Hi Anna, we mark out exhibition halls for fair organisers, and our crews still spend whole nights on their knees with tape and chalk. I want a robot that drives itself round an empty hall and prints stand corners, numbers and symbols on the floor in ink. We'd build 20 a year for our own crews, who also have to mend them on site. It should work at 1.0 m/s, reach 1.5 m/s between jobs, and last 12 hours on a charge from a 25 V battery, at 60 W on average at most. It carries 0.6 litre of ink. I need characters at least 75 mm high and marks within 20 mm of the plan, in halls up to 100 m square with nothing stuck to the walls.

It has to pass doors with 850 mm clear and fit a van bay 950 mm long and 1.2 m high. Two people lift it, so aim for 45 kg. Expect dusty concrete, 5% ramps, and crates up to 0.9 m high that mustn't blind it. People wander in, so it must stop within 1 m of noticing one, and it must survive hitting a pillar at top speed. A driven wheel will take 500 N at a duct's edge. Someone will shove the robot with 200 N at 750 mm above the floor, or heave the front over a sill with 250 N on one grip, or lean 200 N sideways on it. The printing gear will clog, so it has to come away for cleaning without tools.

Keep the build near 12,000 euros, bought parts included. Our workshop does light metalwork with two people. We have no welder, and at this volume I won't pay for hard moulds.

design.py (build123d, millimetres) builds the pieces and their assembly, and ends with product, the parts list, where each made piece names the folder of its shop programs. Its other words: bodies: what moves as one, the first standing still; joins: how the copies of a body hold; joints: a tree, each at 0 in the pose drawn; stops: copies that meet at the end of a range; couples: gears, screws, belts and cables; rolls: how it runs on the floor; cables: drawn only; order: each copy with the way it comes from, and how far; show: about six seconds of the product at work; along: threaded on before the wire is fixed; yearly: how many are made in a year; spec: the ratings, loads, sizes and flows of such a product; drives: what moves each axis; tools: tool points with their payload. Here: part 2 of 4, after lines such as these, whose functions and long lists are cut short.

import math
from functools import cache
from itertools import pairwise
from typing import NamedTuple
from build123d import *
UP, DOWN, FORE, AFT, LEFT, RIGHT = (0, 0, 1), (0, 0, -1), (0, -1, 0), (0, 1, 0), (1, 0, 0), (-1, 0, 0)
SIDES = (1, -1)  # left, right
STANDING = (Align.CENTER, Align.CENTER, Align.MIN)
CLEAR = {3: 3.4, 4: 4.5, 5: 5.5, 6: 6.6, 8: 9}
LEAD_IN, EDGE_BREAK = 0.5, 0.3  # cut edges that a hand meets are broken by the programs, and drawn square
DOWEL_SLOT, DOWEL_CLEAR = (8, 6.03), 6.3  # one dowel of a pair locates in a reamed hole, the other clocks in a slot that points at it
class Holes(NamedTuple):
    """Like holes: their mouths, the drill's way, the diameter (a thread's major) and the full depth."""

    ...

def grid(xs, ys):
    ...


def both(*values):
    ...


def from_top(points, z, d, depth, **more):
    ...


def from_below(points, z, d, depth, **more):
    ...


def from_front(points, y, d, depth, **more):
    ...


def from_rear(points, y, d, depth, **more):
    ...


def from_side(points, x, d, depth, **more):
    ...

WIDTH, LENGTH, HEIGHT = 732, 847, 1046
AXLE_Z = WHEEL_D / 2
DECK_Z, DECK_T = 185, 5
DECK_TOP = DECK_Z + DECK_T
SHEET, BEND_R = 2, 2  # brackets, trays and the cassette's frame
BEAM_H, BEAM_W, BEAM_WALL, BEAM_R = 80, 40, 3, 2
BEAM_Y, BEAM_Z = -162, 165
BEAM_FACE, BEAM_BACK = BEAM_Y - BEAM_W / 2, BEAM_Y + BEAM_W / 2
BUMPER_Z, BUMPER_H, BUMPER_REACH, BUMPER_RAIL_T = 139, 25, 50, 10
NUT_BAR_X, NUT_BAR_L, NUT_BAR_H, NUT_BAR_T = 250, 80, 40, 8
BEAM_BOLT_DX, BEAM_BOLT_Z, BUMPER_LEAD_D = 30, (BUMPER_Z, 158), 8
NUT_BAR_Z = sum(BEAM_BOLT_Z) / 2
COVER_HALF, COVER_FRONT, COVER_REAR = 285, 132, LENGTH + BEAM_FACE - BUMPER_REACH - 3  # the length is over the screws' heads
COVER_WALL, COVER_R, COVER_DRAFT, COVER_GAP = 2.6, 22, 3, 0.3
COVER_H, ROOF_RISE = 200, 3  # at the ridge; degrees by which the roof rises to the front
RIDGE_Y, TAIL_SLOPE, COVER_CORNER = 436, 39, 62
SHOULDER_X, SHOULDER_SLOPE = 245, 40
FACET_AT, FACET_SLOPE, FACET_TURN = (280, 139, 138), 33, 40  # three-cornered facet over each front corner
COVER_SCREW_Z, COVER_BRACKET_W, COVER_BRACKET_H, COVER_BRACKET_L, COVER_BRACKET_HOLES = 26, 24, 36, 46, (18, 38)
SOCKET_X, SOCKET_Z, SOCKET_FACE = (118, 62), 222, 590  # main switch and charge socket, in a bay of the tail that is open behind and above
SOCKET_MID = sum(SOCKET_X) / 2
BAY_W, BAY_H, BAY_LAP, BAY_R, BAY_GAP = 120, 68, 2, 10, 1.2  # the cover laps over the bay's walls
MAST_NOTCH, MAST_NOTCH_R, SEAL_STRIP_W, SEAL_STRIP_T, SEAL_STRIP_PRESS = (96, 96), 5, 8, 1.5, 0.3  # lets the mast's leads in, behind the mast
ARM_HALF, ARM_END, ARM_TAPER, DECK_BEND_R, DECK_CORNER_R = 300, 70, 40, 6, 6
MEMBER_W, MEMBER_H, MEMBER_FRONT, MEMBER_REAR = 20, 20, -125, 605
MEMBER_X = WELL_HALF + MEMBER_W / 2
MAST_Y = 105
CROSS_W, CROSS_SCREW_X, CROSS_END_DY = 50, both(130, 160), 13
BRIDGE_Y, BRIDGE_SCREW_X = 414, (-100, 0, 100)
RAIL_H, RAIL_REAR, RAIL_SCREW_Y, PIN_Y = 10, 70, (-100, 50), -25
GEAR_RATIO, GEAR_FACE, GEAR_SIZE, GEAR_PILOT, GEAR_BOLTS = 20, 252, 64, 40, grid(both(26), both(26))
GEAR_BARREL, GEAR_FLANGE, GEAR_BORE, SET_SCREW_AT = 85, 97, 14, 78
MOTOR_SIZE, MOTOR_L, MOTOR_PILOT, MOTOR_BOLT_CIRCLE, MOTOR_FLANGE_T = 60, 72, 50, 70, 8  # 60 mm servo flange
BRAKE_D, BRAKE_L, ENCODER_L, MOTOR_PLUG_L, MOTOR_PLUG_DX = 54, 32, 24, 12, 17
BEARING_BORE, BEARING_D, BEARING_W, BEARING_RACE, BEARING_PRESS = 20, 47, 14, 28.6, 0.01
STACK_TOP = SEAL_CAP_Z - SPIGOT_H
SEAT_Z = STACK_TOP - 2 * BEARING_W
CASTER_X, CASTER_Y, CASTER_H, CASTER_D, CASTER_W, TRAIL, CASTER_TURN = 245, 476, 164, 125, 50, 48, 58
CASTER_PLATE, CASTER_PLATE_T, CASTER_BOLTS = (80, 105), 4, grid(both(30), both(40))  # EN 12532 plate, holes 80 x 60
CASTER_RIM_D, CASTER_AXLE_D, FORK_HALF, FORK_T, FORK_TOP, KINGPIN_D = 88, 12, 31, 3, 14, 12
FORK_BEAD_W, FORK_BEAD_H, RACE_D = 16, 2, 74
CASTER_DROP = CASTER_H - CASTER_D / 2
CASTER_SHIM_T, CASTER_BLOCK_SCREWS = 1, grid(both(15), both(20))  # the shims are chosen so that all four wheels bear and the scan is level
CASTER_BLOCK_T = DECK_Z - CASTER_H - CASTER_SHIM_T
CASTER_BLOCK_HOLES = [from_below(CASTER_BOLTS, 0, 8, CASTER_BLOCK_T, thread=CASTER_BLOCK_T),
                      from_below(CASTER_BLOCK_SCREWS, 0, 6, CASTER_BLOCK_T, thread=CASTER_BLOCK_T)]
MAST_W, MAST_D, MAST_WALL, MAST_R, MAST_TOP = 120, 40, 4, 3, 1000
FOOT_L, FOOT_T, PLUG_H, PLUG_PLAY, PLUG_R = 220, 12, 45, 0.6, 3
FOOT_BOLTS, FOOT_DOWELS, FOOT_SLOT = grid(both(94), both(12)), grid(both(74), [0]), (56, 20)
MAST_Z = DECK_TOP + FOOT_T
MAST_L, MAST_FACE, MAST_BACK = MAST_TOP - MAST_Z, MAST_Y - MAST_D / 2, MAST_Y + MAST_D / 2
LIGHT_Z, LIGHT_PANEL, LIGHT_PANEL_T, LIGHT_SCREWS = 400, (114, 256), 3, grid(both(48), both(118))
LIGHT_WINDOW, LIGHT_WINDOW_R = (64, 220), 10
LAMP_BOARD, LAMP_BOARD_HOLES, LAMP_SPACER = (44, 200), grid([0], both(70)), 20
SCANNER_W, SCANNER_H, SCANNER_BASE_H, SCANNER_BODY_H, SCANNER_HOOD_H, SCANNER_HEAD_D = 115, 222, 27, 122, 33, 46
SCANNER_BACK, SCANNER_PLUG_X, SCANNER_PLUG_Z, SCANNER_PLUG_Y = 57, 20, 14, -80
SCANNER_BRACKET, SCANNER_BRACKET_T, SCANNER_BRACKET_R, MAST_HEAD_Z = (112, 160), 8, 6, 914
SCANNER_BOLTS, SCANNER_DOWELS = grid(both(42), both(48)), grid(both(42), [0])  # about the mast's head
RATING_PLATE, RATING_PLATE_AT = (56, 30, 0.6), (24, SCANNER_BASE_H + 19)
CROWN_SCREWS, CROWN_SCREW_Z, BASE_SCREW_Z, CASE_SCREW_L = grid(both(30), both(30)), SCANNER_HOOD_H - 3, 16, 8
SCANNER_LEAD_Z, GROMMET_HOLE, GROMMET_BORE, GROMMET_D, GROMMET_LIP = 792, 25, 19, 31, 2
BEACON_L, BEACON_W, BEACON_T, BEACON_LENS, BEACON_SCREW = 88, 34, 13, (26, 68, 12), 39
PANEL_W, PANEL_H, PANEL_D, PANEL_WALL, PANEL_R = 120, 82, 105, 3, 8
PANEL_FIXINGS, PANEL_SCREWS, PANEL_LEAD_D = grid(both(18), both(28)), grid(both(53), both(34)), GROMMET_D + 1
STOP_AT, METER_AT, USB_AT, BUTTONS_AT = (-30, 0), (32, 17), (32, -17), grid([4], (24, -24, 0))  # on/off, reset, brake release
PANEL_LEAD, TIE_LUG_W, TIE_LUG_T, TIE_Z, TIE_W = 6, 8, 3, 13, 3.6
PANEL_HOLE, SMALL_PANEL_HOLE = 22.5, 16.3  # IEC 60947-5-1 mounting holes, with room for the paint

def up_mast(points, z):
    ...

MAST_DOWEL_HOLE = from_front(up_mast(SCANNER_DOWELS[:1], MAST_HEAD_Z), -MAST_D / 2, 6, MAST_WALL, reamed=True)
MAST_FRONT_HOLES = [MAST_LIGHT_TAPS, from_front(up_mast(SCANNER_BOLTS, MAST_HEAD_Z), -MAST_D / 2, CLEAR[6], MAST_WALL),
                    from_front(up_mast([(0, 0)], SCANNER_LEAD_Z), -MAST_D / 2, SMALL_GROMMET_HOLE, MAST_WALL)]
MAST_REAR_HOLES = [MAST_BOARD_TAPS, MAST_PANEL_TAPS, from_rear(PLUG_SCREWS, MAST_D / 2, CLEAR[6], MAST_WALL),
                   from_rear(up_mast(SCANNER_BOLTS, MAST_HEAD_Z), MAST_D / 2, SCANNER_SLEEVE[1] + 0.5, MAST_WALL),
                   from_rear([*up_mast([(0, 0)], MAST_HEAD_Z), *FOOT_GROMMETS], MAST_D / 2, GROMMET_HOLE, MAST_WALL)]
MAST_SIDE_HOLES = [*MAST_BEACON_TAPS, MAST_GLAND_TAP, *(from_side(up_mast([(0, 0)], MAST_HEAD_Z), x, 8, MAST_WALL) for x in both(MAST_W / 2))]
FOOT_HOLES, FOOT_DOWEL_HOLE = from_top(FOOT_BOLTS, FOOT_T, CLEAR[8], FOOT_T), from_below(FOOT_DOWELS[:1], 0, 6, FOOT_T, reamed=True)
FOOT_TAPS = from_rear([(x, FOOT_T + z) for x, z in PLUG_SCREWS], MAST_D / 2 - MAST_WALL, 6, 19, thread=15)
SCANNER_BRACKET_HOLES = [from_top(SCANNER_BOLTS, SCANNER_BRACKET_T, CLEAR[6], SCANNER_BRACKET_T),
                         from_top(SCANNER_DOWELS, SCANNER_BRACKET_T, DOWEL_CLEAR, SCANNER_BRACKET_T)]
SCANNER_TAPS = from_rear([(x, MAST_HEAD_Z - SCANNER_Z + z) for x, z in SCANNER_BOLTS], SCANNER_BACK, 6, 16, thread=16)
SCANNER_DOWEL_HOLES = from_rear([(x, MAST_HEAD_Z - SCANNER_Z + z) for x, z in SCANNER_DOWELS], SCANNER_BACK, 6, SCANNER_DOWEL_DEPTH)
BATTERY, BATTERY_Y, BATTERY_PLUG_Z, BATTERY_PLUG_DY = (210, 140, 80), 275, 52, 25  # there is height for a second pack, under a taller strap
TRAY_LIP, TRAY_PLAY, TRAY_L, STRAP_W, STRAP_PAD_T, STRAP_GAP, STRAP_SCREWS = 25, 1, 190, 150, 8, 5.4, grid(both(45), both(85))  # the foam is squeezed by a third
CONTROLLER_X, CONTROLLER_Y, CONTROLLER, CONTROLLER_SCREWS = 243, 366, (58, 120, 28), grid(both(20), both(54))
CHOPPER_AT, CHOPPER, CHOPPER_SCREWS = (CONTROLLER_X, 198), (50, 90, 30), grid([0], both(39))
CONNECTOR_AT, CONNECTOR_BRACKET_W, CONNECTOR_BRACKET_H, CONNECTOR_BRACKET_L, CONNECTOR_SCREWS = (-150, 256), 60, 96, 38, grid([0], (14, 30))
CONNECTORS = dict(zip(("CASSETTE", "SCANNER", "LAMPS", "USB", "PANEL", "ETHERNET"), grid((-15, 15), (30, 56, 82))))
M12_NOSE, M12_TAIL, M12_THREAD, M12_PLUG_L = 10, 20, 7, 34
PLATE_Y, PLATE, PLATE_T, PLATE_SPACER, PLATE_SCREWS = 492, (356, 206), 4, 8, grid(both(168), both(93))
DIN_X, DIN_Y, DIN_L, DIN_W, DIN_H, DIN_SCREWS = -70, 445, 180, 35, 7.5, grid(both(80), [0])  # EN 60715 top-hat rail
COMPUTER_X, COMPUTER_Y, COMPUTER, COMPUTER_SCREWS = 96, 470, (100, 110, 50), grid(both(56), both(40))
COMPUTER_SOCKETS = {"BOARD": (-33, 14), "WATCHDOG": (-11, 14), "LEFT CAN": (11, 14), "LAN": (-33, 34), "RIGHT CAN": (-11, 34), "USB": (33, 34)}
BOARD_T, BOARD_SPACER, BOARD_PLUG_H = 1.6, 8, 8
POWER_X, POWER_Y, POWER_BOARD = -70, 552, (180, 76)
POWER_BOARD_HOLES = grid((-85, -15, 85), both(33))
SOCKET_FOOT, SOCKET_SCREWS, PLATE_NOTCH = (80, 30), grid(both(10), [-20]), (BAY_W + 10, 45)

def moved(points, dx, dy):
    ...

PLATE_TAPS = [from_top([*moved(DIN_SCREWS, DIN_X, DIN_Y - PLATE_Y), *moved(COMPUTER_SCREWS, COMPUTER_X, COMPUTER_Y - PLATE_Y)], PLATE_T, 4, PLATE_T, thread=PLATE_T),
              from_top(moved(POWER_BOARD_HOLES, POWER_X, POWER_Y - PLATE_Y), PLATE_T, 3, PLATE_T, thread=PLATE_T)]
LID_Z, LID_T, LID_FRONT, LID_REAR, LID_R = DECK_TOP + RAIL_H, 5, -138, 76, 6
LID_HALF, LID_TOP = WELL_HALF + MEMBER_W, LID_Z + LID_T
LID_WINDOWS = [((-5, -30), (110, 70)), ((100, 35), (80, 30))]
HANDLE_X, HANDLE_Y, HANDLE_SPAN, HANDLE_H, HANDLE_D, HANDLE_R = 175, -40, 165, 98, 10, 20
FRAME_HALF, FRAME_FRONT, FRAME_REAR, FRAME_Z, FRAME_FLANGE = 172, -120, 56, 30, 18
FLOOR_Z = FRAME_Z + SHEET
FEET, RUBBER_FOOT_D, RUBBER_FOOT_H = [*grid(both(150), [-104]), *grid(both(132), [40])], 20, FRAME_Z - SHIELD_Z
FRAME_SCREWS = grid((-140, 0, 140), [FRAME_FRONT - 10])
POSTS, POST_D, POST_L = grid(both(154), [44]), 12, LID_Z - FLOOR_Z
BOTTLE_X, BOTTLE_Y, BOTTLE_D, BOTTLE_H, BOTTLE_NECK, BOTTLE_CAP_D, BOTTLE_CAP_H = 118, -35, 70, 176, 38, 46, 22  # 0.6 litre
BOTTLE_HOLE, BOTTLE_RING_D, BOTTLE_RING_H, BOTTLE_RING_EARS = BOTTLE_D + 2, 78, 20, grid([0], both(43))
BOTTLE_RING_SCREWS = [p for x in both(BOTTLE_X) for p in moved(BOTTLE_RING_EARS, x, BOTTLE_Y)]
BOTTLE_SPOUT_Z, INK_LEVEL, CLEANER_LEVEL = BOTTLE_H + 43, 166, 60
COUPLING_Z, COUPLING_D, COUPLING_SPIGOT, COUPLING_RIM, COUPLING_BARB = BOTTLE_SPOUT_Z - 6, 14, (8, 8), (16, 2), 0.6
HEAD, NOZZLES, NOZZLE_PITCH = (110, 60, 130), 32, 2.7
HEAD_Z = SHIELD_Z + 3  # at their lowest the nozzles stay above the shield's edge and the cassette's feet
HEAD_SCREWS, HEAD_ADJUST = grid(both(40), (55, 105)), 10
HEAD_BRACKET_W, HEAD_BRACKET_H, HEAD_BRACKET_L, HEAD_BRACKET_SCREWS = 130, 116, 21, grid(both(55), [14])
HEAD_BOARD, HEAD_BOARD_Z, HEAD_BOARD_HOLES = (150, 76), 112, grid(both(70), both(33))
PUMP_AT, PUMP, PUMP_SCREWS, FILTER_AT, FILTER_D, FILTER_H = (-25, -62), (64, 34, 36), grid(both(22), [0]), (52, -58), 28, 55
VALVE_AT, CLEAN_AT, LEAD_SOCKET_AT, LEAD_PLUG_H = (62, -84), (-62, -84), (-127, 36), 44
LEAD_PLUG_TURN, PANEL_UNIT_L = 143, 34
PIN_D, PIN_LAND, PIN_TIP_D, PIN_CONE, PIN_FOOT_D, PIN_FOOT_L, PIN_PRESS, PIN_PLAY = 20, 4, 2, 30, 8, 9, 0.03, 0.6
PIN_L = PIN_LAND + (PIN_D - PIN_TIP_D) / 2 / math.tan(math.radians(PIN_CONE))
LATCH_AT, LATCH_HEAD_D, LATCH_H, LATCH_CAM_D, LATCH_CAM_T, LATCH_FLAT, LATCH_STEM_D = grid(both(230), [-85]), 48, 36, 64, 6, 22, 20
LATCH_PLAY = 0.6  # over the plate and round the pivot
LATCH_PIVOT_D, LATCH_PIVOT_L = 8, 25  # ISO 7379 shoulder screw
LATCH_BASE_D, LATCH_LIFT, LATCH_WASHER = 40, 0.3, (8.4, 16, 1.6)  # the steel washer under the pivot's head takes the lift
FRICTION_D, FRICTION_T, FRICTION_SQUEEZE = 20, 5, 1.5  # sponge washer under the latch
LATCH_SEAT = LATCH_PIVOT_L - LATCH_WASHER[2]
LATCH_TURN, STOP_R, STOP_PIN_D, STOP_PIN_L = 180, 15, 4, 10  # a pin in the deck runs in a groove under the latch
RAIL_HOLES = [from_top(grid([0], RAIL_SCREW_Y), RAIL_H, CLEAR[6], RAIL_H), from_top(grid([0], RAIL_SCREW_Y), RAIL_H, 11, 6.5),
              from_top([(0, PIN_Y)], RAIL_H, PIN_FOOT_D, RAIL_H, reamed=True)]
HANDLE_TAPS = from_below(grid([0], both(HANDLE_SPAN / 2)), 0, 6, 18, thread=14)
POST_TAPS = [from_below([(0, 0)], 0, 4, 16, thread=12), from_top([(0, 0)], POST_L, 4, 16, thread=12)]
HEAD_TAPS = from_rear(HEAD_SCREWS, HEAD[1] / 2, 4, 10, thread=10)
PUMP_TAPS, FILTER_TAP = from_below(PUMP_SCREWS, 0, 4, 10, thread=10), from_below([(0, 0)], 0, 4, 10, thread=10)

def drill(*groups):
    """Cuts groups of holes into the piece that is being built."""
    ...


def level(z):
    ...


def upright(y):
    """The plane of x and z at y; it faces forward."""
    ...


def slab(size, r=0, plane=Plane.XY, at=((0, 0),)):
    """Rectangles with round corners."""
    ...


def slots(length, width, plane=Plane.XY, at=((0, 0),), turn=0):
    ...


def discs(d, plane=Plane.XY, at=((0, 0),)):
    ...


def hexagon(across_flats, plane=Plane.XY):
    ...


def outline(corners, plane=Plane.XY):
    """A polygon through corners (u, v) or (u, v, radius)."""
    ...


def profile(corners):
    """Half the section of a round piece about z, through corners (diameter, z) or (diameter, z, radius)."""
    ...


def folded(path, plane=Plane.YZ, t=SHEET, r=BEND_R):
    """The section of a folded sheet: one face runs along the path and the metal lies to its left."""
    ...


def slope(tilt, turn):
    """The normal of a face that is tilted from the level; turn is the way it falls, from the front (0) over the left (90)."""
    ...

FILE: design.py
def make_encoder():
    """End cap with the read head and the sockets for power, brake and signal; z = 0 lies on the brake."""
    with BuildPart() as encoder:
        revolve(profile([(BRAKE_D - 6, 0), (BRAKE_D, 0), (BRAKE_D, -ENCODER_L, 3), (0, -ENCODER_L), (0, 3 - ENCODER_L), (BRAKE_D - 6, 3 - ENCODER_L)]))
        extrude(slab((10, 12), 0, level(-12), [(19.5, 0)]), 3 + 12 - ENCODER_L)
        extrude(discs(14, level(-ENCODER_L), grid(both(MOTOR_PLUG_DX), [0])), -MOTOR_PLUG_L)
        extrude(discs(10, level(-ENCODER_L)), -MOTOR_PLUG_L)
    return encoder.part


# ================================================================ casters
def make_caster_block():
    with BuildPart() as block:
        extrude(slab(CASTER_PLATE), CASTER_BLOCK_T)
        drill(*CASTER_BLOCK_HOLES)
    return block.part


def make_caster_shim():
    with BuildPart() as shim:
        extrude(slab(CASTER_PLATE, 6), CASTER_SHIM_T)
        drill(from_below(CASTER_BOLTS, 0, CLEAR[8], CASTER_SHIM_T))
    return shim.part


def make_caster_plate():
    """Top plate with the upper race and the kingpin; z = 0 is its top. The balls of swivel and wheel are left out"""
    under = -FORK_TOP - FORK_T - 0.1
    with BuildPart() as plate:
        extrude(slab(CASTER_PLATE, 8), -CASTER_PLATE_T)
        revolve(profile([(0, -CASTER_PLATE_T), (60, -CASTER_PLATE_T), (68, -9), (KINGPIN_D, -9), (KINGPIN_D, under), (40, under), (36, under - 4), (0, under - 4)]))
        drill(from_top(CASTER_BOLTS, 0, CLEAR[8], CASTER_PLATE_T))
    return plate.part


def make_caster_fork():
    """Pressed fork with its lower race and axle bolt; the wheel trails toward +y."""
    side = [(-FORK_HALF - 1, -FORK_TOP), (TRAIL - 11, -FORK_TOP, 6), (TRAIL + 15, -CASTER_DROP - 15, 13), (TRAIL - 22, -CASTER_DROP - 15, 16), (-FORK_HALF - 1, -FORK_TOP - 22)]
    axle = Plane((0, TRAIL, -CASTER_DROP), z_dir=LEFT)
    with BuildPart() as fork:
        extrude(slots(200, 2 * FORK_HALF, level(-FORK_TOP), [(0, 100 - FORK_HALF)], 90), -CASTER_H)
        extrude(slots(200, 2 * (FORK_HALF - FORK_T), level(-FORK_TOP - FORK_T), [(0, 100 - FORK_HALF + FORK_T)], 90), -CASTER_H, mode=Mode.SUBTRACT)
        extrude(outline(side, Plane.YZ), 2 * FORK_HALF, both=True, mode=Mode.INTERSECT)
        revolve(profile([(0, -9.05), (RACE_D, -9.05, 2), (RACE_D, -FORK_TOP - 1), (0, -FORK_TOP - 1)]))
        for side in SIDES:  # a pressed bead stiffens each leg
            leg = Plane.YZ.offset(side * FORK_HALF)
            extrude(slots(62, FORK_BEAD_W, leg, [(TRAIL / 2, -CASTER_DROP / 2 - 6)], 115), side * FORK_BEAD_H, taper=35)
        extrude(discs(CASTER_AXLE_D, axle), FORK_HALF, both=True)
        for plane in (axle, axle.reverse()):
            extrude(discs(20, plane.offset(CASTER_W / 2 + 0.1)), FORK_HALF - CASTER_W / 2 - 1)
            extrude(hexagon(17, plane.offset(FORK_HALF)), 6)
        drill(from_top([(0, 0)], 0, KINGPIN_D + 0.1, FORK_TOP + FORK_T))
    return fork.part


def make_caster_seal():
    """Dust ring on the fork's race."""
    with BuildPart() as seal:
        revolve(profile([(RACE_D, -FORK_TOP), (RACE_D + 3, -FORK_TOP), (RACE_D + 3, -8, 1.5), (RACE_D - 6, -7), (RACE_D - 5, -9), (RACE_D, -9)]))
    return seal.part


def make_caster_centre():
    """z = 0 is one face of the hub."""
    half = [(CASTER_AXLE_D + 0.1, 0), (34, 0), (40, 6), (CASTER_RIM_D - 12, 6), (CASTER_RIM_D - 6, 1), (CASTER_RIM_D, 1)]
    with BuildPart() as centre:
        revolve(profile([*half, *[(d, CASTER_W - z) for d, z in half[::-1]]]))
    return centre.part


# ================================================================ mast
PLUG = (MAST_W - 2 * MAST_WALL - 2 * PLUG_PLAY, MAST_D - 2 * MAST_WALL - PLUG_PLAY)


def foot_dowel_slot():
    return slots(*DOWEL_SLOT, at=FOOT_DOWELS[1:])


def mast_dowel_slot():
    return slots(*DOWEL_SLOT, upright(-MAST_D / 2), up_mast(SCANNER_DOWELS[1:], MAST_HEAD_Z))


def make_mast_foot():
    """Flange and plug; the flange drops over two dowels in the deck, and the screws draw the mast's rear wall against the plug."""
    with BuildPart() as foot:
        extrude(slab((FOOT_L, CROSS_W), DECK_CORNER_R), FOOT_T)
        extrude(slab(PLUG, PLUG_R, level(FOOT_T), [(0, PLUG_PLAY / 2)]), PLUG_H)
        chamfer(foot.faces().sort_by(Axis.Z)[-1].edges(), 1)
        extrude(slots(*FOOT_SLOT), FOOT_T + PLUG_H, mode=Mode.SUBTRACT)  # lightens it
        extrude(foot_dowel_slot(), FOOT_T, mode=Mode.SUBTRACT)
        drill(FOOT_HOLES, FOOT_DOWEL_HOLE, FOOT_TAPS)
    return foot.part


def make_mast():
    with BuildPart() as mast:
        extrude(slab((MAST_W, MAST_D), MAST_R), MAST_L)
        extrude(slab((MAST_W - 2 * MAST_WALL, MAST_D - 2 * MAST_WALL)), MAST_L, mode=Mode.SUBTRACT)
        extrude(slab(LIGHT_WINDOW, LIGHT_WINDOW_R, Plane.XZ, [(0, LIGHT_Z - MAST_Z)]), MAST_D, mode=Mode.SUBTRACT)
        extrude(mast_dowel_slot(), -MAST_WALL, mode=Mode.SUBTRACT)
        drill(*MAST_FRONT_HOLES, *MAST_REAR_HOLES, *MAST_SIDE_HOLES, MAST_DOWEL_HOLE)
    return mast.part


def make_mast_panel():
    """Opal window of the working light."""
    with BuildPart() as panel:
        extrude(slab(LIGHT_PANEL, 3), LIGHT_PANEL_T)
        drill(from_below(LIGHT_SCREWS, 0, CLEAR[3], LIGHT_PANEL_T))
    return panel.part


def make_board(size, holes):
    with BuildPart() as board:
        extrude(slab(size), BOARD_T)
        drill(from_below(holes, 0, 3.2, BOARD_T))
    return board.part


def make_lamp_board():
    return make_board(LAMP_BOARD, LAMP_BOARD_HOLES)


def make_power_board():
    return make_board(POWER_BOARD, POWER_BOARD_HOLES)


def make_head_board():
    return make_board(HEAD_BOARD, HEAD_BOARD_HOLES)


def make_scanner_bracket():
    """The scanner's two dowels pass through it into the mast, and carry both while the screws go in; z = 0 lies on the scanner."""
    with BuildPart() as bracket:
        extrude(slab(SCANNER_BRACKET, SCANNER_BRACKET_R), SCANNER_BRACKET_T)
        drill(*SCANNER_BRACKET_HOLES)
    return bracket.part


def scanner_plan(z):
    """Round in front, square behind."""
    half = SCANNER_W / 2
    return outline([(-half, SCANNER_BACK, 4), (-half, -half, half - 6), (half, -half, half - 6), (half, SCANNER_BACK, 4)], level(z))


def make_scanner_base():
    with BuildPart() as base:
        extrude(scanner_plan(0), SCANNER_BASE_H)
        chamfer(base.faces().sort_by(Axis.Z)[0].edges(), 3)
        drill(from_front(grid(both(SCANNER_PLUG_X), [SCANNER_PLUG_Z]), -SCANNER_W / 2, 15, 6),
              *(from_side([(0, BASE_SCREW_Z)], x, 4, CASE_SCREW_L + 1) for x in both(SCANNER_W / 2)))
    return base.part


def make_scanner_plug():
    """M12 plug, from the base's face along +z."""
    length = -SCANNER_PLUG_Y - SCANNER_W / 2
    with BuildPart() as plug:
        revolve(profile([(0, -6), (15, -6), (15, 8), (13, 8), (13, length - 6), (8, length), (0, length)]))
    return plug.part


def make_scanner():
    with BuildPart() as body:
        extrude(scanner_plan(SCANNER_BASE_H), SCANNER_BODY_H)
        fillet(body.faces().sort_by(Axis.Z)[-1].edges(), 3)
        extrude(slab((34, 76), 4, upright(-SCANNER_W / 2 + 6), [(0, SCANNER_BASE_H + 52)]), 11)  # status display
        extrude(slab((24, 10), 2, upright(-SCANNER_W / 2 - 5), grid([0], [SCANNER_BASE_H + z for z in (28, 52, 76)])), -1, mode=Mode.SUBTRACT)
        extrude(slab(RATING_PLATE, 2, Plane.YZ.offset(-SCANNER_W / 2), [RATING_PLATE_AT]), -RATING_PLATE[2])
        drill(SCANNER_TAPS, SCANNER_DOWEL_HOLES)
    return body.part


def make_scanner_hood():
    """Black crown with the head's motor and bearings; z = 0 lies on the body."""
    d, h = 2 * SCANNER_BACK - 1, SCANNER_HOOD_H
    with BuildPart() as hood:
        extrude(slab((d - 7, SCANNER_BACK - 1), 4, at=[(0, SCANNER_BACK / 2)]), h - 10)
        chamfer(hood.faces().sort_by(Axis.Z)[-1].edges(), 3)
        revolve(profile([(0, 0), (d - 6, 0), (d - 6, h - 16), (d, h - 15), (d, h - 6, 3), (SCANNER_HEAD_D + 24, h), (0, h)]))
        drill(from_below([(0, 0)], 0, 34, 8), from_below([(0, 0)], 0, 24.1, h),
              from_top(CROWN_SCREWS, h, 9, h - CROWN_SCREW_Z), from_top(CROWN_SCREWS, CROWN_SCREW_Z, 4, CASE_SCREW_L + 1))
    return hood.part


def make_scanner_head():
    """The turning mirror head with its window; z = 0 lies on the body."""
    top = SCANNER_H - SCANNER_BASE_H - SCANNER_BODY_H
    with BuildPart() as head:
        revolve(profile([(0, 1), (32, 1), (32, 7.9), (24, 7.9), (24, SCANNER_HOOD_H + 0.1), (SCANNER_HEAD_D, SCANNER_HOOD_H + 0.1), (SCANNER_HEAD_D, top, 3), (0, top)]))
        extrude(discs(24, upright(SCANNER_HEAD_D / 2 - 5), [(0, top - 20)]), -10, mode=Mode.SUBTRACT)
    return head.part


def make_warning_lamp():
    with BuildPart() as lamp:
        extrude(slab((BEACON_W, BEACON_L), 4), BEACON_T)
        drill(from_top(grid([0], both(BEACON_SCREW)), BEACON_T, CLEAR[3], BEACON_T), from_top(grid([0], both(BEACON_SCREW)), BEACON_T, 6.5, BEACON_T - 4))
    return lamp.part


def make_lamp_lens():
    with BuildPart() as lens:
        extrude(slab(BEACON_LENS, 8, level(BEACON_T)), BEACON_LENS[2])
        fillet(lens.faces().sort_by(Axis.Z)[-1].edges(), 6)
    return lens.part


def make_panel_housing():
    """z = 0 lies on the mast's back; the leads are tied to a lug over their hole."""
    edge, root, face = -PANEL_LEAD_D / 2, PANEL_WALL + 1, -PANEL_LEAD / 2
    lug = [(edge - 9, root), (edge - 1, root), (face, TIE_Z - 5), (face, TIE_Z + 8), (face - TIE_LUG_T, TIE_Z + 8), (face - TIE_LUG_T, TIE_Z - 1), (edge - 9, root + 4)]
    with BuildPart() as housing:
        extrude(slab((PANEL_W, PANEL_H), PANEL_R), PANEL_D)
        extrude(slab((PANEL_W - 2 * PANEL_WALL, PANEL_H - 2 * PANEL_WALL), PANEL_R - PANEL_WALL, level(PANEL_WALL + 1)), PANEL_D, mode=Mode.SUBTRACT)
        extrude(discs(10, level(PANEL_D), PANEL_SCREWS), -14)
        drill(from_top(PANEL_SCREWS, PANEL_D, 4, 8), from_below(PANEL_FIXINGS, 0, CLEAR[4], PANEL_WALL + 1), from_below([(0, 0)], 0, PANEL_LEAD_D, PANEL_WALL + 1))
        extrude(outline(lug, Plane.YZ), TIE_LUG_W / 2, both=True)
    return housing.part


def make_cable_tie():
    """Round the lug and both leads of the panel."""
    r, back = PANEL_LEAD / 2, -PANEL_LEAD / 2 - TIE_LUG_T
    hull = outline([(-TIE_LUG_W / 2, back), (TIE_LUG_W / 2, back), (2 * r, 0), (r + 1, r), (-r - 1, r), (-2 * r, 0)], level(TIE_Z))
    with BuildPart() as tie:
        extrude(offset(hull, 1, mode=Mode.PRIVATE), TIE_W)
        extrude(slab((5, 4), 0, level(TIE_Z), [(0, r + 2)]), TIE_W)  # lock
        extrude(hull, TIE_W, mode=Mode.SUBTRACT)
    return tie.part


def make_panel_plate():
    with BuildPart() as plate:
        extrude(slab((PANEL_W, PANEL_H), PANEL_R), SHEET)
        drill(from_below(PANEL_SCREWS, 0, CLEAR[3], SHEET), from_below([STOP_AT, METER_AT, USB_AT], 0, PANEL_HOLE, SHEET), from_below(BUTTONS_AT, 0, SMALL_PANEL_HOLE, SHEET))
    return plate.part


def make_panel_unit(d, behind, bezel, height, recess=0):
    """A button, meter or socket with a threaded barrel; z = 0 is the panel's face."""
    with BuildPart() as unit:
        revolve(profile([(0, -behind), (d - 3, -behind), (d - 3, -14), (d, -13), (d, 0), (bezel, 0), (bezel, height - 1), (bezel - 2, height), (0, height)]))
        if recess:
            drill(from_top([(0, 0)], height, d - 5, recess))
    return unit.part


def make_stop_cap():
    with BuildPart() as cap:
        revolve(profile([(0, 10), (22, 10), (22, 20), (40, 22), (40, 30, 4), (0, 33)]))
    return cap.part


def make_main_switch():
    body = make_panel_unit(22, PANEL_UNIT_L, 30, 4, 8)
    with BuildPart() as switch:
        add(body)
        extrude(discs(19.1, level(-4)), 2, mode=Mode.SUBTRACT)
    return switch.part


def make_switch_knob():
    """Wing knob, held in the main switch by its collar; z = 0 is the bezel's face."""
    with BuildPart() as knob:
        revolve(profile([(0, -7.9), (19, -7.9), (19, -6.1), (16.9, -6.1), (16.9, 0.1), (26, 0.1), (26, 4, 1), (0, 4)]))
        extrude(slots(34, 8, level(1), turn=90), 15)
        fillet(knob.faces().sort_by(Axis.Z)[-1].edges(), 2)
    return knob.part


def make_mast_socket():
    """M12 panel socket; z = 0 is the bracket's face."""
    with BuildPart() as socket:
        revolve(profile([(0, -M12_TAIL), (13, -M12_TAIL), (13, -14), (16, -13), (16, 0), (19, 0), (19, 3), (15, 3), (15, M12_NOSE), (0, M12_NOSE)]))
        drill(from_top([(0, 0)], M12_NOSE, 12, M12_THREAD + 1))
    return socket.part


def make_mast_plug():
    """Moulded M12 plug with its screw ring; z = 0 lies on the socket's mouth."""
    with BuildPart() as plug:
        revolve(profile([(0, -M12_THREAD), (11, -M12_THREAD), (12, LEAD_IN - M12_THREAD), (12, 0), (15, 0), (15, 12), (13, 12), (13, M12_PLUG_L - 8), (8, M12_PLUG_L), (0, M12_PLUG_L)]))
    return plug.part

def make_nut(d, across_flats, height):
    with BuildPart() as nut:
        extrude(hexagon(across_flats), height)
        drill(from_below([(0, 0)], 0, d, height))
    return nut.part


def make_grommet(hole, bore, d, wall):
    """Pushed in from above until its bead springs out."""
    with BuildPart() as grommet:
        revolve(profile([(bore, -GROMMET_LIP, 1), (hole - 1, -GROMMET_LIP), (hole + 1.6, 0), (hole, 0), (hole, wall), (d, wall), (d, wall + GROMMET_LIP, 1), (bore, wall + GROMMET_LIP, 1)]))
    return grommet.part


def make_lead_bush():
    """Lines the bumper lead's way through the beam; z = 0 lies under its head, and the barb springs out behind the nut bar."""
    length, grip = BEAM_W + DECK_T, DECK_T + BEAM_WALL + NUT_BAR_T
    with BuildPart() as bush:
        revolve(profile([(5, -length), (BUMPER_LEAD_D - 1, -length), (BUMPER_LEAD_D, 1 - length), (BUMPER_LEAD_D, -grip - 3), (BUMPER_LEAD_D + 0.7, -grip),
                         (BUMPER_LEAD_D, -grip), (BUMPER_LEAD_D, 0), (12, 0), (12, 2), (5, 2)]))
    return bush.part


def make_gland():
    with BuildPart() as gland:
        revolve(profile([(0, -8), (16, -8), (16, 0), (15.2, 0), (15.2, 5.5), (21.2, 5.5), (21.2, 19), (15.2, 25), (0, 25)]))
        extrude(hexagon(19), 3.5)
        drill(from_top([(0, 0)], 25, 7.5, 33))
    return gland.part


# ================================================================ cover
def hood(wall=0, below=0):
    """The cover's body, less a wall: flat facets whose edges are all rounded alike; z = 0 lies on the deck."""
    steep, ridge = 90 - COVER_DRAFT, (0, RIDGE_Y, COVER_H)
    facets = [Plane((0, COVER_FRONT, 0), z_dir=slope(steep, 0)), Plane((0, COVER_REAR, 0), z_dir=slope(steep, 180)),
              Plane(ridge, z_dir=slope(ROOF_RISE, 180)), Plane(ridge, z_dir=slope(TAIL_SLOPE, 180))]
    for side in SIDES:
        facets += [Plane((side * COVER_HALF, 0, 0), z_dir=slope(steep, side * 90)),
                   Plane((side * COVER_HALF, COVER_REAR - COVER_CORNER, 0), z_dir=slope(steep, side * 135)),
                   Plane((side * SHOULDER_X, RIDGE_Y, COVER_H), z_dir=slope(SHOULDER_SLOPE, side * (90 + ROOF_RISE))),
                   Plane((side * FACET_AT[0], *FACET_AT[1:]), z_dir=slope(FACET_SLOPE, side * FACET_TURN))]
    with BuildPart() as body:
        with Locations((0, (COVER_FRONT + COVER_REAR) / 2, COVER_H / 2)):
            Box(WIDTH, LENGTH, 2 * COVER_H)
        for facet in facets:
            split(bisect_by=facet.offset(-COVER_R), keep=Keep.BOTTOM)
        offset(amount=COVER_R - wall, kind=Kind.ARC)
        split(bisect_by=level(-below))
    return body.part


COVER_LEAN = math.tan(math.radians(COVER_DRAFT))
COVER_INTO_FRONT, COVER_INTO_REAR = (tuple(-slope(90 - COVER_DRAFT, turn)) for turn in (0, 180))
COVER_FIXINGS = [Holes([(x, y, COVER_SCREW_Z) for x in both(MEMBER_X)], way, CLEAR[6], COVER_WALL + 1)
                 for y, way in ((COVER_FRONT + COVER_SCREW_Z * COVER_LEAN, COVER_INTO_FRONT), (COVER_REAR - COVER_SCREW_Z * COVER_LEAN, COVER_INTO_REAR))]
COVER_FACE = Plane((0, COVER_FRONT, 0), x_dir=LEFT, z_dir=slope(90 - COVER_DRAFT, 0))
BAY_EDGE = SOCKET_FACE + 2 * BAY_LAP


def mast_notch(grow=0):
    return slab((MAST_NOTCH[0] + 2 * grow, 2 * (MAST_NOTCH[1] + grow)), MAST_NOTCH_R + grow, COVER_FACE)


def make_cover():
    """Both notches are open below, so the cover lifts off over leads, knob and socket."""
    outside, inside = hood(below=-COVER_GAP), hood(COVER_WALL, 1)
    with BuildPart() as cover:
        add(outside)
        add(inside, mode=Mode.SUBTRACT)
        extrude(mast_notch(), 2 * COVER_WALL, both=True, mode=Mode.SUBTRACT)
        extrude(slab((BAY_W - 2 * BAY_LAP, BAY_W), BAY_R, at=[(SOCKET_MID, BAY_EDGE + BAY_W / 2)]), COVER_H, mode=Mode.SUBTRACT)
        drill(*COVER_FIXINGS)
    return cover.part


def make_cover_seal():
    """Lip strip round the notch, which bears on the mast's back; drawn as fitted, with its lip straight"""
    with BuildPart() as seal:
        extrude(mast_notch(SEAL_STRIP_W), SEAL_STRIP_T)
        extrude(mast_notch(SEAL_STRIP_T), 20)
        extrude(mast_notch(), 20, mode=Mode.SUBTRACT)
        split(bisect_by=upright(MAST_BACK - SEAL_STRIP_PRESS), keep=Keep.BOTTOM)
        split(bisect_by=level(FOOT_T + 0.5))
    return seal.part


COVER_BRACKET_HOLE = Holes([Vector(0, COVER_SCREW_Z * COVER_LEAN - COVER_WALL, COVER_SCREW_Z) + Vector(COVER_INTO_FRONT) * COVER_WALL], COVER_INTO_FRONT, 6.4, SHEET)


def make_cover_bracket():
    """The leg leans with the cover's wall; the foot points to +y."""
    with BuildPart() as bracket:
        extrude(folded([(COVER_BRACKET_H * COVER_LEAN, COVER_BRACKET_H), (0, 0), (COVER_BRACKET_L, 0)]), COVER_BRACKET_W / 2, both=True)
        drill(from_below(grid([0], COVER_BRACKET_HOLES), 0, CLEAR[6], SHEET))
        extrude(discs(COVER_BRACKET_HOLE.d, Plane(COVER_BRACKET_HOLE.at[0], z_dir=COVER_INTO_FRONT)), 2 * SHEET, both=True, mode=Mode.SUBTRACT)
    return bracket.part


# ================================================================ battery and electronics
def make_battery_tray():
    half = BATTERY[0] / 2 + TRAY_PLAY + SHEET
    with BuildPart() as tray:
        extrude(folded([(-half, TRAY_LIP), (-half, 0), (half, 0), (half, TRAY_LIP)], Plane.XZ), TRAY_L / 2, both=True)
        drill(from_below(STRAP_SCREWS, 0, CLEAR[4], SHEET))
    return tray.part


def make_battery_strap():
    """z = 0 lies on the tray."""
    half, top = BATTERY[1] / 2 + TRAY_PLAY, BATTERY[2] + STRAP_GAP
    with BuildPart() as strap:
        extrude(folded([(-TRAY_L / 2, 0), (-half, 0), (-half, top), (half, top), (half, 0), (TRAY_L / 2, 0)]), STRAP_W / 2, both=True)
        drill(from_below(STRAP_SCREWS, 0, CLEAR[4], SHEET))
    return strap.part


def make_strap_pad():
    with BuildPart() as pad:
        extrude(slab((STRAP_W - 10, BATTERY[1] - 20), 4), STRAP_PAD_T)
    return pad.part


def make_battery():
    with BuildPart() as battery:
        extrude(slab(BATTERY, 6), BATTERY[2])
        fillet(battery.edges().filter_by(Plane.XY), 3)
        extrude(slab((24, 16), 2, Plane.YZ.offset(BATTERY[0] / 2), grid(both(BATTERY_PLUG_DY), [BATTERY_PLUG_Z])), 12)  # load and charge plugs
    return battery.part


def make_motor_controller():
    width, length, height = CONTROLLER
    with BuildPart() as controller:
        extrude(slab(CONTROLLER, 3), 3)
        extrude(slab((width, length - 24), 2), height - 8)
        extrude(slab((width - 8, 12), 0, at=grid([0], both(length / 2 - 20))), height)  # plugs: motor and encoder in front, supply and bus behind
        drill(from_below(CONTROLLER_SCREWS, 0, CLEAR[4], 3))
    return controller.part


def make_brake_chopper():
    """Its resistor lies on the base, which the deck cools."""
    width, length, height = CHOPPER
    with BuildPart() as chopper:
        extrude(slab(CHOPPER, 3), 3)
        extrude(slab((width, length - 24), 2), height)
        extrude(slab((4, length), 0, level(height), grid(range(-18, 7, 8), [0])), -10, mode=Mode.SUBTRACT)  # fins
        drill(from_below(CHOPPER_SCREWS, 0, CLEAR[4], 3))
    return chopper.part


def make_connector_bracket():
    """y = 0 is the face toward the plugs."""
    with BuildPart() as bracket:
        extrude(folded([(0, CONNECTOR_BRACKET_H), (0, 0), (CONNECTOR_BRACKET_L, 0)]), CONNECTOR_BRACKET_W / 2, both=True)
        drill(from_below(CONNECTOR_SCREWS, 0, CLEAR[4], SHEET), from_front(list(CONNECTORS.values()), 0, SMALL_PANEL_HOLE, SHEET))
    return bracket.part


def make_electronics_plate():
    with BuildPart() as plate:
        extrude(slab(PLATE, DECK_CORNER_R), PLATE_T)
        extrude(slab((PLATE_NOTCH[0], 2 * PLATE_NOTCH[1]), DECK_CORNER_R, at=[(SOCKET_MID, PLATE[1] / 2)]), PLATE_T, mode=Mode.SUBTRACT)  # for the bay
        drill(from_below(PLATE_SCREWS, 0, CLEAR[4], PLATE_T), *PLATE_TAPS)
    return plate.part


def make_din_rail():
    half = [(12.5, 1), (12.5, DIN_H), (DIN_W / 2, DIN_H), (DIN_W / 2, DIN_H - 1), (13.5, DIN_H - 1), (13.5, 0)]
    with BuildPart() as rail:
        extrude(outline([*half, *[(-y, z) for y, z in half[::-1]]], Plane.YZ), DIN_L / 2, both=True)
        drill(from_below(DIN_SCREWS, 0, CLEAR[4], 1))
    return rail.part


TERMINAL_DROP = 22  # the terminals of a rail unit lie on a step this far under its top


def make_rail_unit(_, width, length, height):
    """A unit that snaps onto the top-hat rail; z = 0 lies on the rail."""
    half = [(DIN_W / 2, 0), (DIN_W / 2, -1), (DIN_W / 2 - 0.6, -1), (DIN_W / 2, -4), (DIN_W / 2 + 1.2, -4), (DIN_W / 2 + 1.2, 8), (DIN_W / 2 + 2.5, 8), (DIN_W / 2 + 2.5, -4),
            (length / 2, -4), (length / 2, height - TERMINAL_DROP), (length / 2 - 18, height - TERMINAL_DROP), (length / 2 - 18, height, 2)]
    with BuildPart() as unit:
        extrude(outline([*half, *[(-c[0], *c[1:]) for c in half[::-1]]], Plane.YZ), width / 2, both=True)
        drill(from_top(grid((-width / 3, 0, width / 3), both(length / 2 - 9)), height - TERMINAL_DROP, 4, 3))  # terminal screws
    return unit.part


def make_antenna():
    with BuildPart() as antenna:
        revolve(profile([(0, 0), (10, 0), (10, 18), (7, 60, 3), (0, 60)]))
    return antenna.part


def make_computer():
    width, length, height = COMPUTER
    with BuildPart() as computer:
        extrude(slab((width + 24, length - 10), 3), 2)
        extrude(slab(COMPUTER, 2), height)
        extrude(slab((5, length), 0, level(height), grid(range(-40, 41, 10), [0])), -10, mode=Mode.SUBTRACT)  # fins
        extrude(slab((16, 12), 1, upright(-length / 2), list(COMPUTER_SOCKETS.values())), 4)
        drill(from_below(COMPUTER_SCREWS, 0, CLEAR[4], 2))
    return computer.part


def make_socket_bracket():
    """The bay's back wall (y = 0), with two wings that follow the cover's tail, and a foot on the deck."""
    half, tail, (foot_w, foot_l) = BAY_W / 2, COVER_REAR - COVER_WALL - BAY_GAP - SOCKET_FACE, SOCKET_FOOT
    knee = BAY_H - (tail - BAY_H * COVER_LEAN - 2) * math.tan(math.radians(TAIL_SLOPE))
    wing = [(-SHEET, LEAD_IN), (tail, LEAD_IN), (tail - knee * COVER_LEAN, knee, 18), (BEND_R + LEAD_IN, BAY_H), (-SHEET, BAY_H)]
    with BuildPart() as bracket:
        extrude(folded([(-half - SHEET, 30), (-half - SHEET, -SHEET), (half + SHEET, -SHEET), (half + SHEET, 30)], Plane.XY), BAY_H)
        extrude(outline(wing, Plane.YZ), BAY_W, both=True, mode=Mode.INTERSECT)
        extrude(slab((foot_w + 2 * SHEET, 3 * SHEET)), 3 * SHEET, mode=Mode.SUBTRACT)  # reliefs beside the foot's bend
        extrude(folded([(-foot_l, 0), (0, 0), (0, 4 * SHEET)]), foot_w / 2, both=True)
        drill(from_below(SOCKET_SCREWS, 0, CLEAR[4], SHEET), from_rear([(x - SOCKET_MID, SOCKET_Z - DECK_TOP) for x in SOCKET_X], 0, PANEL_HOLE, SHEET))
    return bracket.part


# ================================================================ ink cassette
def make_cassette_rail():
    with BuildPart() as rail:
        extrude(slab((MEMBER_W, RAIL_REAR - MEMBER_FRONT), at=[(0, (MEMBER_FRONT + RAIL_REAR) / 2)]), RAIL_H)
        drill(*RAIL_HOLES)
    return rail.part


# z = 0 is the shoulder on the rail
PIN_FOOT = [(PIN_FOOT_D + PIN_PRESS - 0.6, -PIN_FOOT_L), (PIN_FOOT_D + PIN_PRESS, 0.8 - PIN_FOOT_L), (PIN_FOOT_D + PIN_PRESS, 0), (PIN_D, 0)]
PIN_NOSE = [(PIN_D, PIN_LAND), (PIN_TIP_D, PIN_L)]


def make_locating_pin():
    with BuildPart() as pin:
        revolve(profile([(0, -PIN_FOOT_L), *PIN_FOOT, *PIN_NOSE, (0, PIN_L)]))
    return pin.part


def make_latch():
    """Turn button: the round side of its cam lies over the cassette, the flat side lets it go; the groove's ends stop it at both."""
    cam, bore = LID_TOP - DECK_TOP + LATCH_PLAY, LATCH_PIVOT_D + LATCH_PLAY
    arc = LATCH_TURN - math.degrees(LATCH_PLAY / STOP_R)
    with BuildPart() as latch:
        revolve(profile([(bore, LATCH_LIFT), (LATCH_BASE_D, LATCH_LIFT), (LATCH_BASE_D, cam), (LATCH_CAM_D - 3, cam), (LATCH_CAM_D, cam + 1), (LATCH_CAM_D, cam + LATCH_CAM_T - 2),
                         (LATCH_STEM_D + 2, cam + LATCH_CAM_T + 1), (LATCH_STEM_D + 2, LATCH_H - 11), (LATCH_HEAD_D, LATCH_H - 8, 2), (LATCH_HEAD_D, LATCH_H, 4),
                         (17, LATCH_H), (17, LATCH_SEAT), (bore, LATCH_SEAT)]))
        extrude(slab((LATCH_CAM_D, LATCH_CAM_D), at=[(-LATCH_FLAT - LATCH_CAM_D / 2, 0)]), LATCH_H - 12, mode=Mode.SUBTRACT)
        with Locations((0, 0, LATCH_H - 11)), PolarLocations(LATCH_HEAD_D / 2 + 3, 12):  # finger flutes
            Cylinder(5, 12, align=STANDING, mode=Mode.SUBTRACT)
        with BuildSketch():
            SlotArc(Edge.make_circle(STOP_R, start_angle=-arc / 2, end_angle=arc / 2), STOP_PIN_D + LATCH_PLAY)
        extrude(amount=STOP_PIN_L - DECK_T + 1, mode=Mode.SUBTRACT)
        drill(from_below([(0, 0)], 0, FRICTION_D + 1, FRICTION_T - FRICTION_SQUEEZE))
    return latch.part


def make_shoulder_screw():
    """z = 0 is the shoulder."""
    with BuildPart() as screw:
        revolve(profile([(0, -11), (5, -11), (6, -10.5), (6, 0), (LATCH_PIVOT_D, 0), (LATCH_PIVOT_D, LATCH_PIVOT_L), (13, LATCH_PIVOT_L), (13, LATCH_PIVOT_L + 5.5), (0, LATCH_PIVOT_L + 5.5)]))
        extrude(hexagon(4, level(LATCH_PIVOT_L + 5.5)), -3.3, mode=Mode.SUBTRACT)
    return screw.part


HANDLE_SCREWS = grid(both(HANDLE_X), (HANDLE_Y - HANDLE_SPAN / 2, HANDLE_Y + HANDLE_SPAN / 2))


def make_cassette_plate():
    with BuildPart() as plate:
        extrude(slab((2 * LID_HALF, LID_REAR - LID_FRONT), LID_R, at=[(0, (LID_FRONT + LID_REAR) / 2)]), LID_T)
        for at, size in LID_WINDOWS:
            extrude(slab(size, 10, at=[at]), LID_T, mode=Mode.SUBTRACT)
        extrude(slots(2 * PIN_D + PIN_PLAY, PIN_D + PIN_PLAY, at=grid(both(MEMBER_X + PIN_D / 2), [PIN_Y])), LID_T, mode=Mode.SUBTRACT)
        drill(from_below(HANDLE_SCREWS, 0, CLEAR[6], LID_T), from_below([*FRAME_SCREWS, *POSTS], 0, CLEAR[4], LID_T),
              from_below(grid(both(BOTTLE_X), [BOTTLE_Y]), 0, BOTTLE_HOLE, LID_T), from_below([VALVE_AT, CLEAN_AT], 0, SMALL_PANEL_HOLE, LID_T),
              from_below([LEAD_SOCKET_AT], 0, PANEL_HOLE, LID_T))
    return plate.part


def make_cassette_frame():
    """Front wall and floor, which hang from the plate by a flange and two posts; z = 0 is the underside."""
    top = LID_Z - FRAME_Z - SHEET
    path = [(FRAME_FRONT - FRAME_FLANGE, top), (FRAME_FRONT, top), (FRAME_FRONT, 0), (FRAME_REAR, 0), (FRAME_REAR, FRAME_FLANGE)]
    with BuildPart() as frame:
        extrude(folded(path), FRAME_HALF, both=True)
        extrude(slab((HEAD[0] + 4, HEAD[1] + 4), 2), SHEET, mode=Mode.SUBTRACT)
        extrude(slab((20, 20), 3, upright(0), grid(both(HANDLE_X), [top])), FRAME_FLANGE - FRAME_FRONT, mode=Mode.SUBTRACT)  # round the handles' screws
        drill(from_below(FRAME_SCREWS, top, 5.4, SHEET), from_front(moved(HEAD_BOARD_HOLES, 0, HEAD_BOARD_Z - FRAME_Z), FRAME_FRONT, 4.2, SHEET),  # clinch nuts, standoffs
              from_below([*moved(HEAD_BRACKET_SCREWS, 0, HEAD[1] / 2), *moved(PUMP_SCREWS, *PUMP_AT), FILTER_AT, *POSTS, *BOTTLE_RING_SCREWS], 0, CLEAR[4], SHEET))
    return frame.part


def make_cassette_post():
    with BuildPart() as post:
        extrude(discs(POST_D), POST_L)
        drill(*POST_TAPS)
    return post.part


def make_bottle_ring():
    """Keeps a bottle's foot in its place on the floor."""
    h = BOTTLE_RING_H
    with BuildPart() as ring:
        revolve(profile([(BOTTLE_HOLE, 0), (BOTTLE_RING_D, 0), (BOTTLE_RING_D, h), (BOTTLE_HOLE + 4, h), (BOTTLE_HOLE, h - 4)]))
        extrude(discs(12, at=BOTTLE_RING_EARS), 10)
        drill(from_below(BOTTLE_RING_EARS, 0, 5, 8))  # heat-set inserts
    return ring.part


def make_head_bracket():
    """y = 0 lies on the head; the slots set the nozzles higher, never lower."""
    with BuildPart() as bracket:
        extrude(folded([(0, HEAD_BRACKET_H), (0, 0), (HEAD_BRACKET_L, 0)]), HEAD_BRACKET_W / 2, both=True)
        extrude(slots(HEAD_ADJUST + CLEAR[4], CLEAR[4], Plane.XZ, moved(HEAD_SCREWS, 0, HEAD_Z + HEAD_ADJUST / 2 - FLOOR_Z), 90), -SHEET, mode=Mode.SUBTRACT)
        drill(from_below(HEAD_BRACKET_SCREWS, 0, 5.4, SHEET))  # clinch nuts
    return bracket.part


def make_handle():
    """z = 0 lies on the plate."""
    half, top = HANDLE_SPAN / 2, HANDLE_H - HANDLE_D / 2
    with BuildPart() as handle:
        with BuildLine(Plane.YZ):
            FilletPolyline((-half, 0), (-half, top), (half, top), (half, 0), radius=HANDLE_R)
        with BuildSketch():
            with Locations((0, -half)):
                Circle(HANDLE_D / 2)
        sweep()
        drill(HANDLE_TAPS)
    return handle.part


def make_print_head():
    """z = 0 is the nozzle plate."""
    with BuildPart() as head:
        extrude(slab(HEAD, 3), HEAD[2])
        chamfer(head.faces().sort_by(Axis.Z)[0].edges(), 2)
        extrude(slab((56, 10), 1, level(HEAD[2]), [(-12, -10)]), 8)  # valve plug
        extrude(discs(8, level(HEAD[2]), [(40, -10)]), 10)  # ink inlet
        drill(HEAD_TAPS, from_below([((k - (NOZZLES - 1) / 2) * NOZZLE_PITCH, 0) for k in range(NOZZLES)], 0, 1, 2))
    return head.part


def make_bottle(fill):
    """Bottle and liquid are one solid, filled to this height"""
    neck = BOTTLE_H + 10
    with BuildPart() as bottle:
        revolve(profile([(0, 0), (BOTTLE_D, 0, 5), (BOTTLE_D, BOTTLE_H, 5), (BOTTLE_NECK, neck), (BOTTLE_NECK, neck + BOTTLE_CAP_H - 3), (BOTTLE_NECK - 8, neck + BOTTLE_CAP_H - 3),
                         (BOTTLE_NECK - 8, neck - 1), (BOTTLE_D - 2, BOTTLE_H - 2), (BOTTLE_D - 2, fill), (7, fill), (7, 4), (0, 4)]))
    return bottle.part


def make_bottle_cap():
    """Screw cap with dip tube and the coupling's socket, as on its bottle; the bottle is lifted out by it."""
    neck, (rim_d, rim_h), (spigot_d, spigot_l) = BOTTLE_H + 10, COUPLING_RIM, COUPLING_SPIGOT
    with BuildPart() as cap:
        revolve(profile([(BOTTLE_NECK, neck + 1), (BOTTLE_CAP_D, neck + 1), (BOTTLE_CAP_D, neck + BOTTLE_CAP_H, 2), (COUPLING_D, neck + BOTTLE_CAP_H), (COUPLING_D, COUPLING_Z - rim_h),
                         (rim_d, COUPLING_Z - rim_h), (rim_d, COUPLING_Z), (0, COUPLING_Z), (0, 6), (6, 6), (6, neck + 14), (COUPLING_D, neck + 14),
                         (COUPLING_D, neck + BOTTLE_CAP_H - 3), (BOTTLE_NECK, neck + BOTTLE_CAP_H - 3)]))
        drill(from_top([(0, 0)], COUPLING_Z, spigot_d + 0.1, spigot_l + 0.5))
    return cap.part


def make_hose_coupling():
    """Elbow toward +x with a thumb latch; both halves shut when it is pulled. z = 0 lies on the cap, and the valves are left out"""
    (rim_d, rim_h), (spigot_d, spigot_l), top = COUPLING_RIM, COUPLING_SPIGOT, 12
    arm = -rim_d / 2 - 0.2
    latch = [(0, top - 1), (arm - 1.2, top - 1), (arm - 1.2, -rim_h - 2.5), (arm, -rim_h - 2.5), (COUPLING_BARB - rim_d / 2, -rim_h), (arm, -rim_h), (arm, top - 3), (0, top - 3)]
    with BuildPart() as coupling:
        revolve(profile([(0, -spigot_l), (spigot_d - 1, -spigot_l), (spigot_d, LEAD_IN - spigot_l), (spigot_d, 0), (COUPLING_D, 0), (COUPLING_D, top, 1), (0, top)]))
        extrude(discs(8, Plane.YZ, [(0, BOTTLE_SPOUT_Z - COUPLING_Z)]), 18)
        extrude(outline(latch, Plane.XZ), 2.5, both=True)
    return coupling.part


def make_rubber_foot():
    with BuildPart() as foot:
        revolve(profile([(0, 0), (RUBBER_FOOT_D, 0), (RUBBER_FOOT_D - 0.4 * RUBBER_FOOT_H, -RUBBER_FOOT_H), (0, -RUBBER_FOOT_H)]))
    return foot.part


def make_ink_pump():
    width, depth, height = PUMP
    with BuildPart() as pump:
        extrude(slab(PUMP, 4), 10)
        extrude(slab((28, depth), 3, at=[(width / 2 - 14, 0)]), height)
        extrude(discs(26, Plane.YZ.offset(-width / 2), [(0, 21)]), width - 20)  # motor
        extrude(discs(7, level(height), grid([width / 2 - 14], both(9))), 8)  # inlet and outlet
        drill(PUMP_TAPS)
    return pump.part


def make_ink_filter():
    with BuildPart() as capsule:
        revolve(profile([(0, 0), (FILTER_D, 0), (FILTER_D, FILTER_H, 3), (0, FILTER_H)]))
        extrude(discs(7, level(FILTER_H), grid(both(7), [0])), 8)
        drill(FILTER_TAP)
    return capsule.part


def make_cleaning_valve():
    """Three-way valve: ink or cleaner to the pump; z = 0 is the plate's top."""
    with BuildPart() as valve:
        revolve(profile([(0, -34), (13, -34), (13, -14), (16, -13), (16, 0), (22, 0), (22, 4), (9, 4), (9, 16), (0, 16)]))
        extrude(slab((8, 30), 3, level(16), [(0, 6)]), 8)  # lever
    return valve.part


def make_lead_plug():
    """Angled plug of the cassette's lead, which leaves toward +x; z = 0 is the plate's top."""
    with BuildPart() as plug:
        revolve(profile([(0, -4), (17, -4), (17, 4), (28, 4), (28, 18), (22, 20), (22, LEAD_PLUG_H + 9, 6), (0, LEAD_PLUG_H + 9)]))
        extrude(discs(14, Plane.YZ, [(0, LEAD_PLUG_H)]), 26)
    return plug.part


# ================================================================ standard parts
# Head diameter, head height and key size by thread
SCREW_HEADS = {"ISO4762": {3: (5.5, 3, 2.5), 4: (7, 4, 3), 5: (8.5, 5, 4), 6: (10, 6, 5), 8: (13, 8, 6)},
               "ISO7380": {3: (5.7, 1.65, 2), 4: (7.6, 2.2, 2.5), 5: (9.5, 2.75, 3), 6: (10.5, 3.3, 4), 8: (14, 4.4, 5)},
               "ISO4017": {8: (13, 5.3, 13)}, "ISO4026": {5: (5, 0, 2.5)}}


@cache
def make_screw(name):
    standard, size = name.split(" M")
    d, length = map(int, size.split("x"))
    across, height, key = SCREW_HEADS[standard][d]
    head = {"ISO4762": [(d, 0), (across, 0), (across, 0.9 * height), (0.9 * across, height), (0, height)],
            "ISO7380": [(d, 0), (across, 0), (across, 0.15 * height), (0.78 * across, 0.7 * height), (0.48 * across, height), (0, height)]}.get(standard, [(d, 0), (0, 0)])
    with BuildPart() as screw:
        revolve(profile([(0, -length), (0.8 * d, -length), (d, 0.1 * d - length), *head]))
        if standard == "ISO4017":
            extrude(hexagon(key), height)
        else:
            extrude(hexagon(key, level(head[-1][1])), -0.4 * d, mode=Mode.SUBTRACT)
    return screw.part


def make_dowel(d, length):
    with BuildPart() as dowel:
        Cylinder(d / 2, length, align=STANDING)
        chamfer(dowel.edges().filter_by(GeomType.CIRCLE), d / 10)
    return dowel.part


def make_sleeve(bore, d, length, start=0):
    with BuildPart() as sleeve:
        revolve(profile([(bore, start), (d, start), (d, start + length), (bore, start + length)]))
    return sleeve.part


def make_clinch_nut(d, shank, body):
    with BuildPart() as nut:
        revolve(profile([(d, -0.9), (shank, -0.9), (shank, 0), (body, 0), (body, 2), (d, 2)]))
    return nut.part


# ================================================================ where the pieces sit
ROBOT = Rot(0, 0, 90)


def on_floor(vector):
    """A point or a way of the robot, in the floor's axes."""
    return [round(v, 4) for v in (ROBOT * Pos(*vector)).position]


def facing(way, x, y, z):
    """An upright place whose z points that way and whose y points up."""
    return Location(Plane((x, y, z), x_dir=Vector(UP).cross(Vector(way)), z_dir=way))


def on(places, points=((0, 0),), z=0, flip=False):
    """Places at points of other places; flip turns a screw round."""
    return [place * Pos(x, y, z) * Rot(180 * flip, 0, 0) for place in (places if isinstance(places, list) else [places]) for x, y in points]


def into(places, holes, grip=0):
    """Places of the screws that go into these holes through so much grip."""
    way = Vector(holes.along)
    return [place * Location(Plane(Vector(p) - way * grip, z_dir=-way)) for place in (places if isinstance(places, list) else [places]) for p in holes.at]


DECK, ON_DECK = Pos(0, 0, DECK_Z), Pos(0, 0, DECK_TOP)
MEMBERS = [Pos(x, 0, DECK_Z) for x in both(MEMBER_X)]
CROSS, BRIDGE, BEAM = Pos(0, MAST_Y, DECK_Z), Pos(0, BRIDGE_Y, DECK_Z), Pos(0, BEAM_Y, BEAM_Z)
NUT_BARS = [Pos(x, BEAM_BACK - BEAM_WALL, NUT_BAR_Z) for x in both(NUT_BAR_X)]
BUMPER = Pos(0, BEAM_FACE, BUMPER_Z)
DRIVES = [Location(Plane((side * GEAR_FACE, 0, AXLE_Z), x_dir=AFT, z_dir=(side, 0, 0))) for side in SIDES]
MOUNTS = [facing((side, 0, 0), side * GEAR_FACE, 0, AXLE_Z) for side in SIDES]
MOTORS = [drive * Location(Plane((GEAR_FLANGE, 0, -GEAR_SIZE / 2), x_dir=UP, z_dir=RIGHT)) for drive in DRIVES]
BRAKES = on(MOTORS, z=-MOTOR_L)
BEARINGS = [drive * Pos(0, 0, z) for drive in DRIVES for z in (SEAT_Z, STACK_TOP - BEARING_W)]
CASTERS = [Pos(x, CASTER_Y, CASTER_H) for x in both(CASTER_X)]
FORKS = [caster * Rot(0, 0, CASTER_TURN) for caster in CASTERS]
ROLLERS = [fork * facing(LEFT, -CASTER_W / 2, TRAIL, -CASTER_DROP) for fork in FORKS]
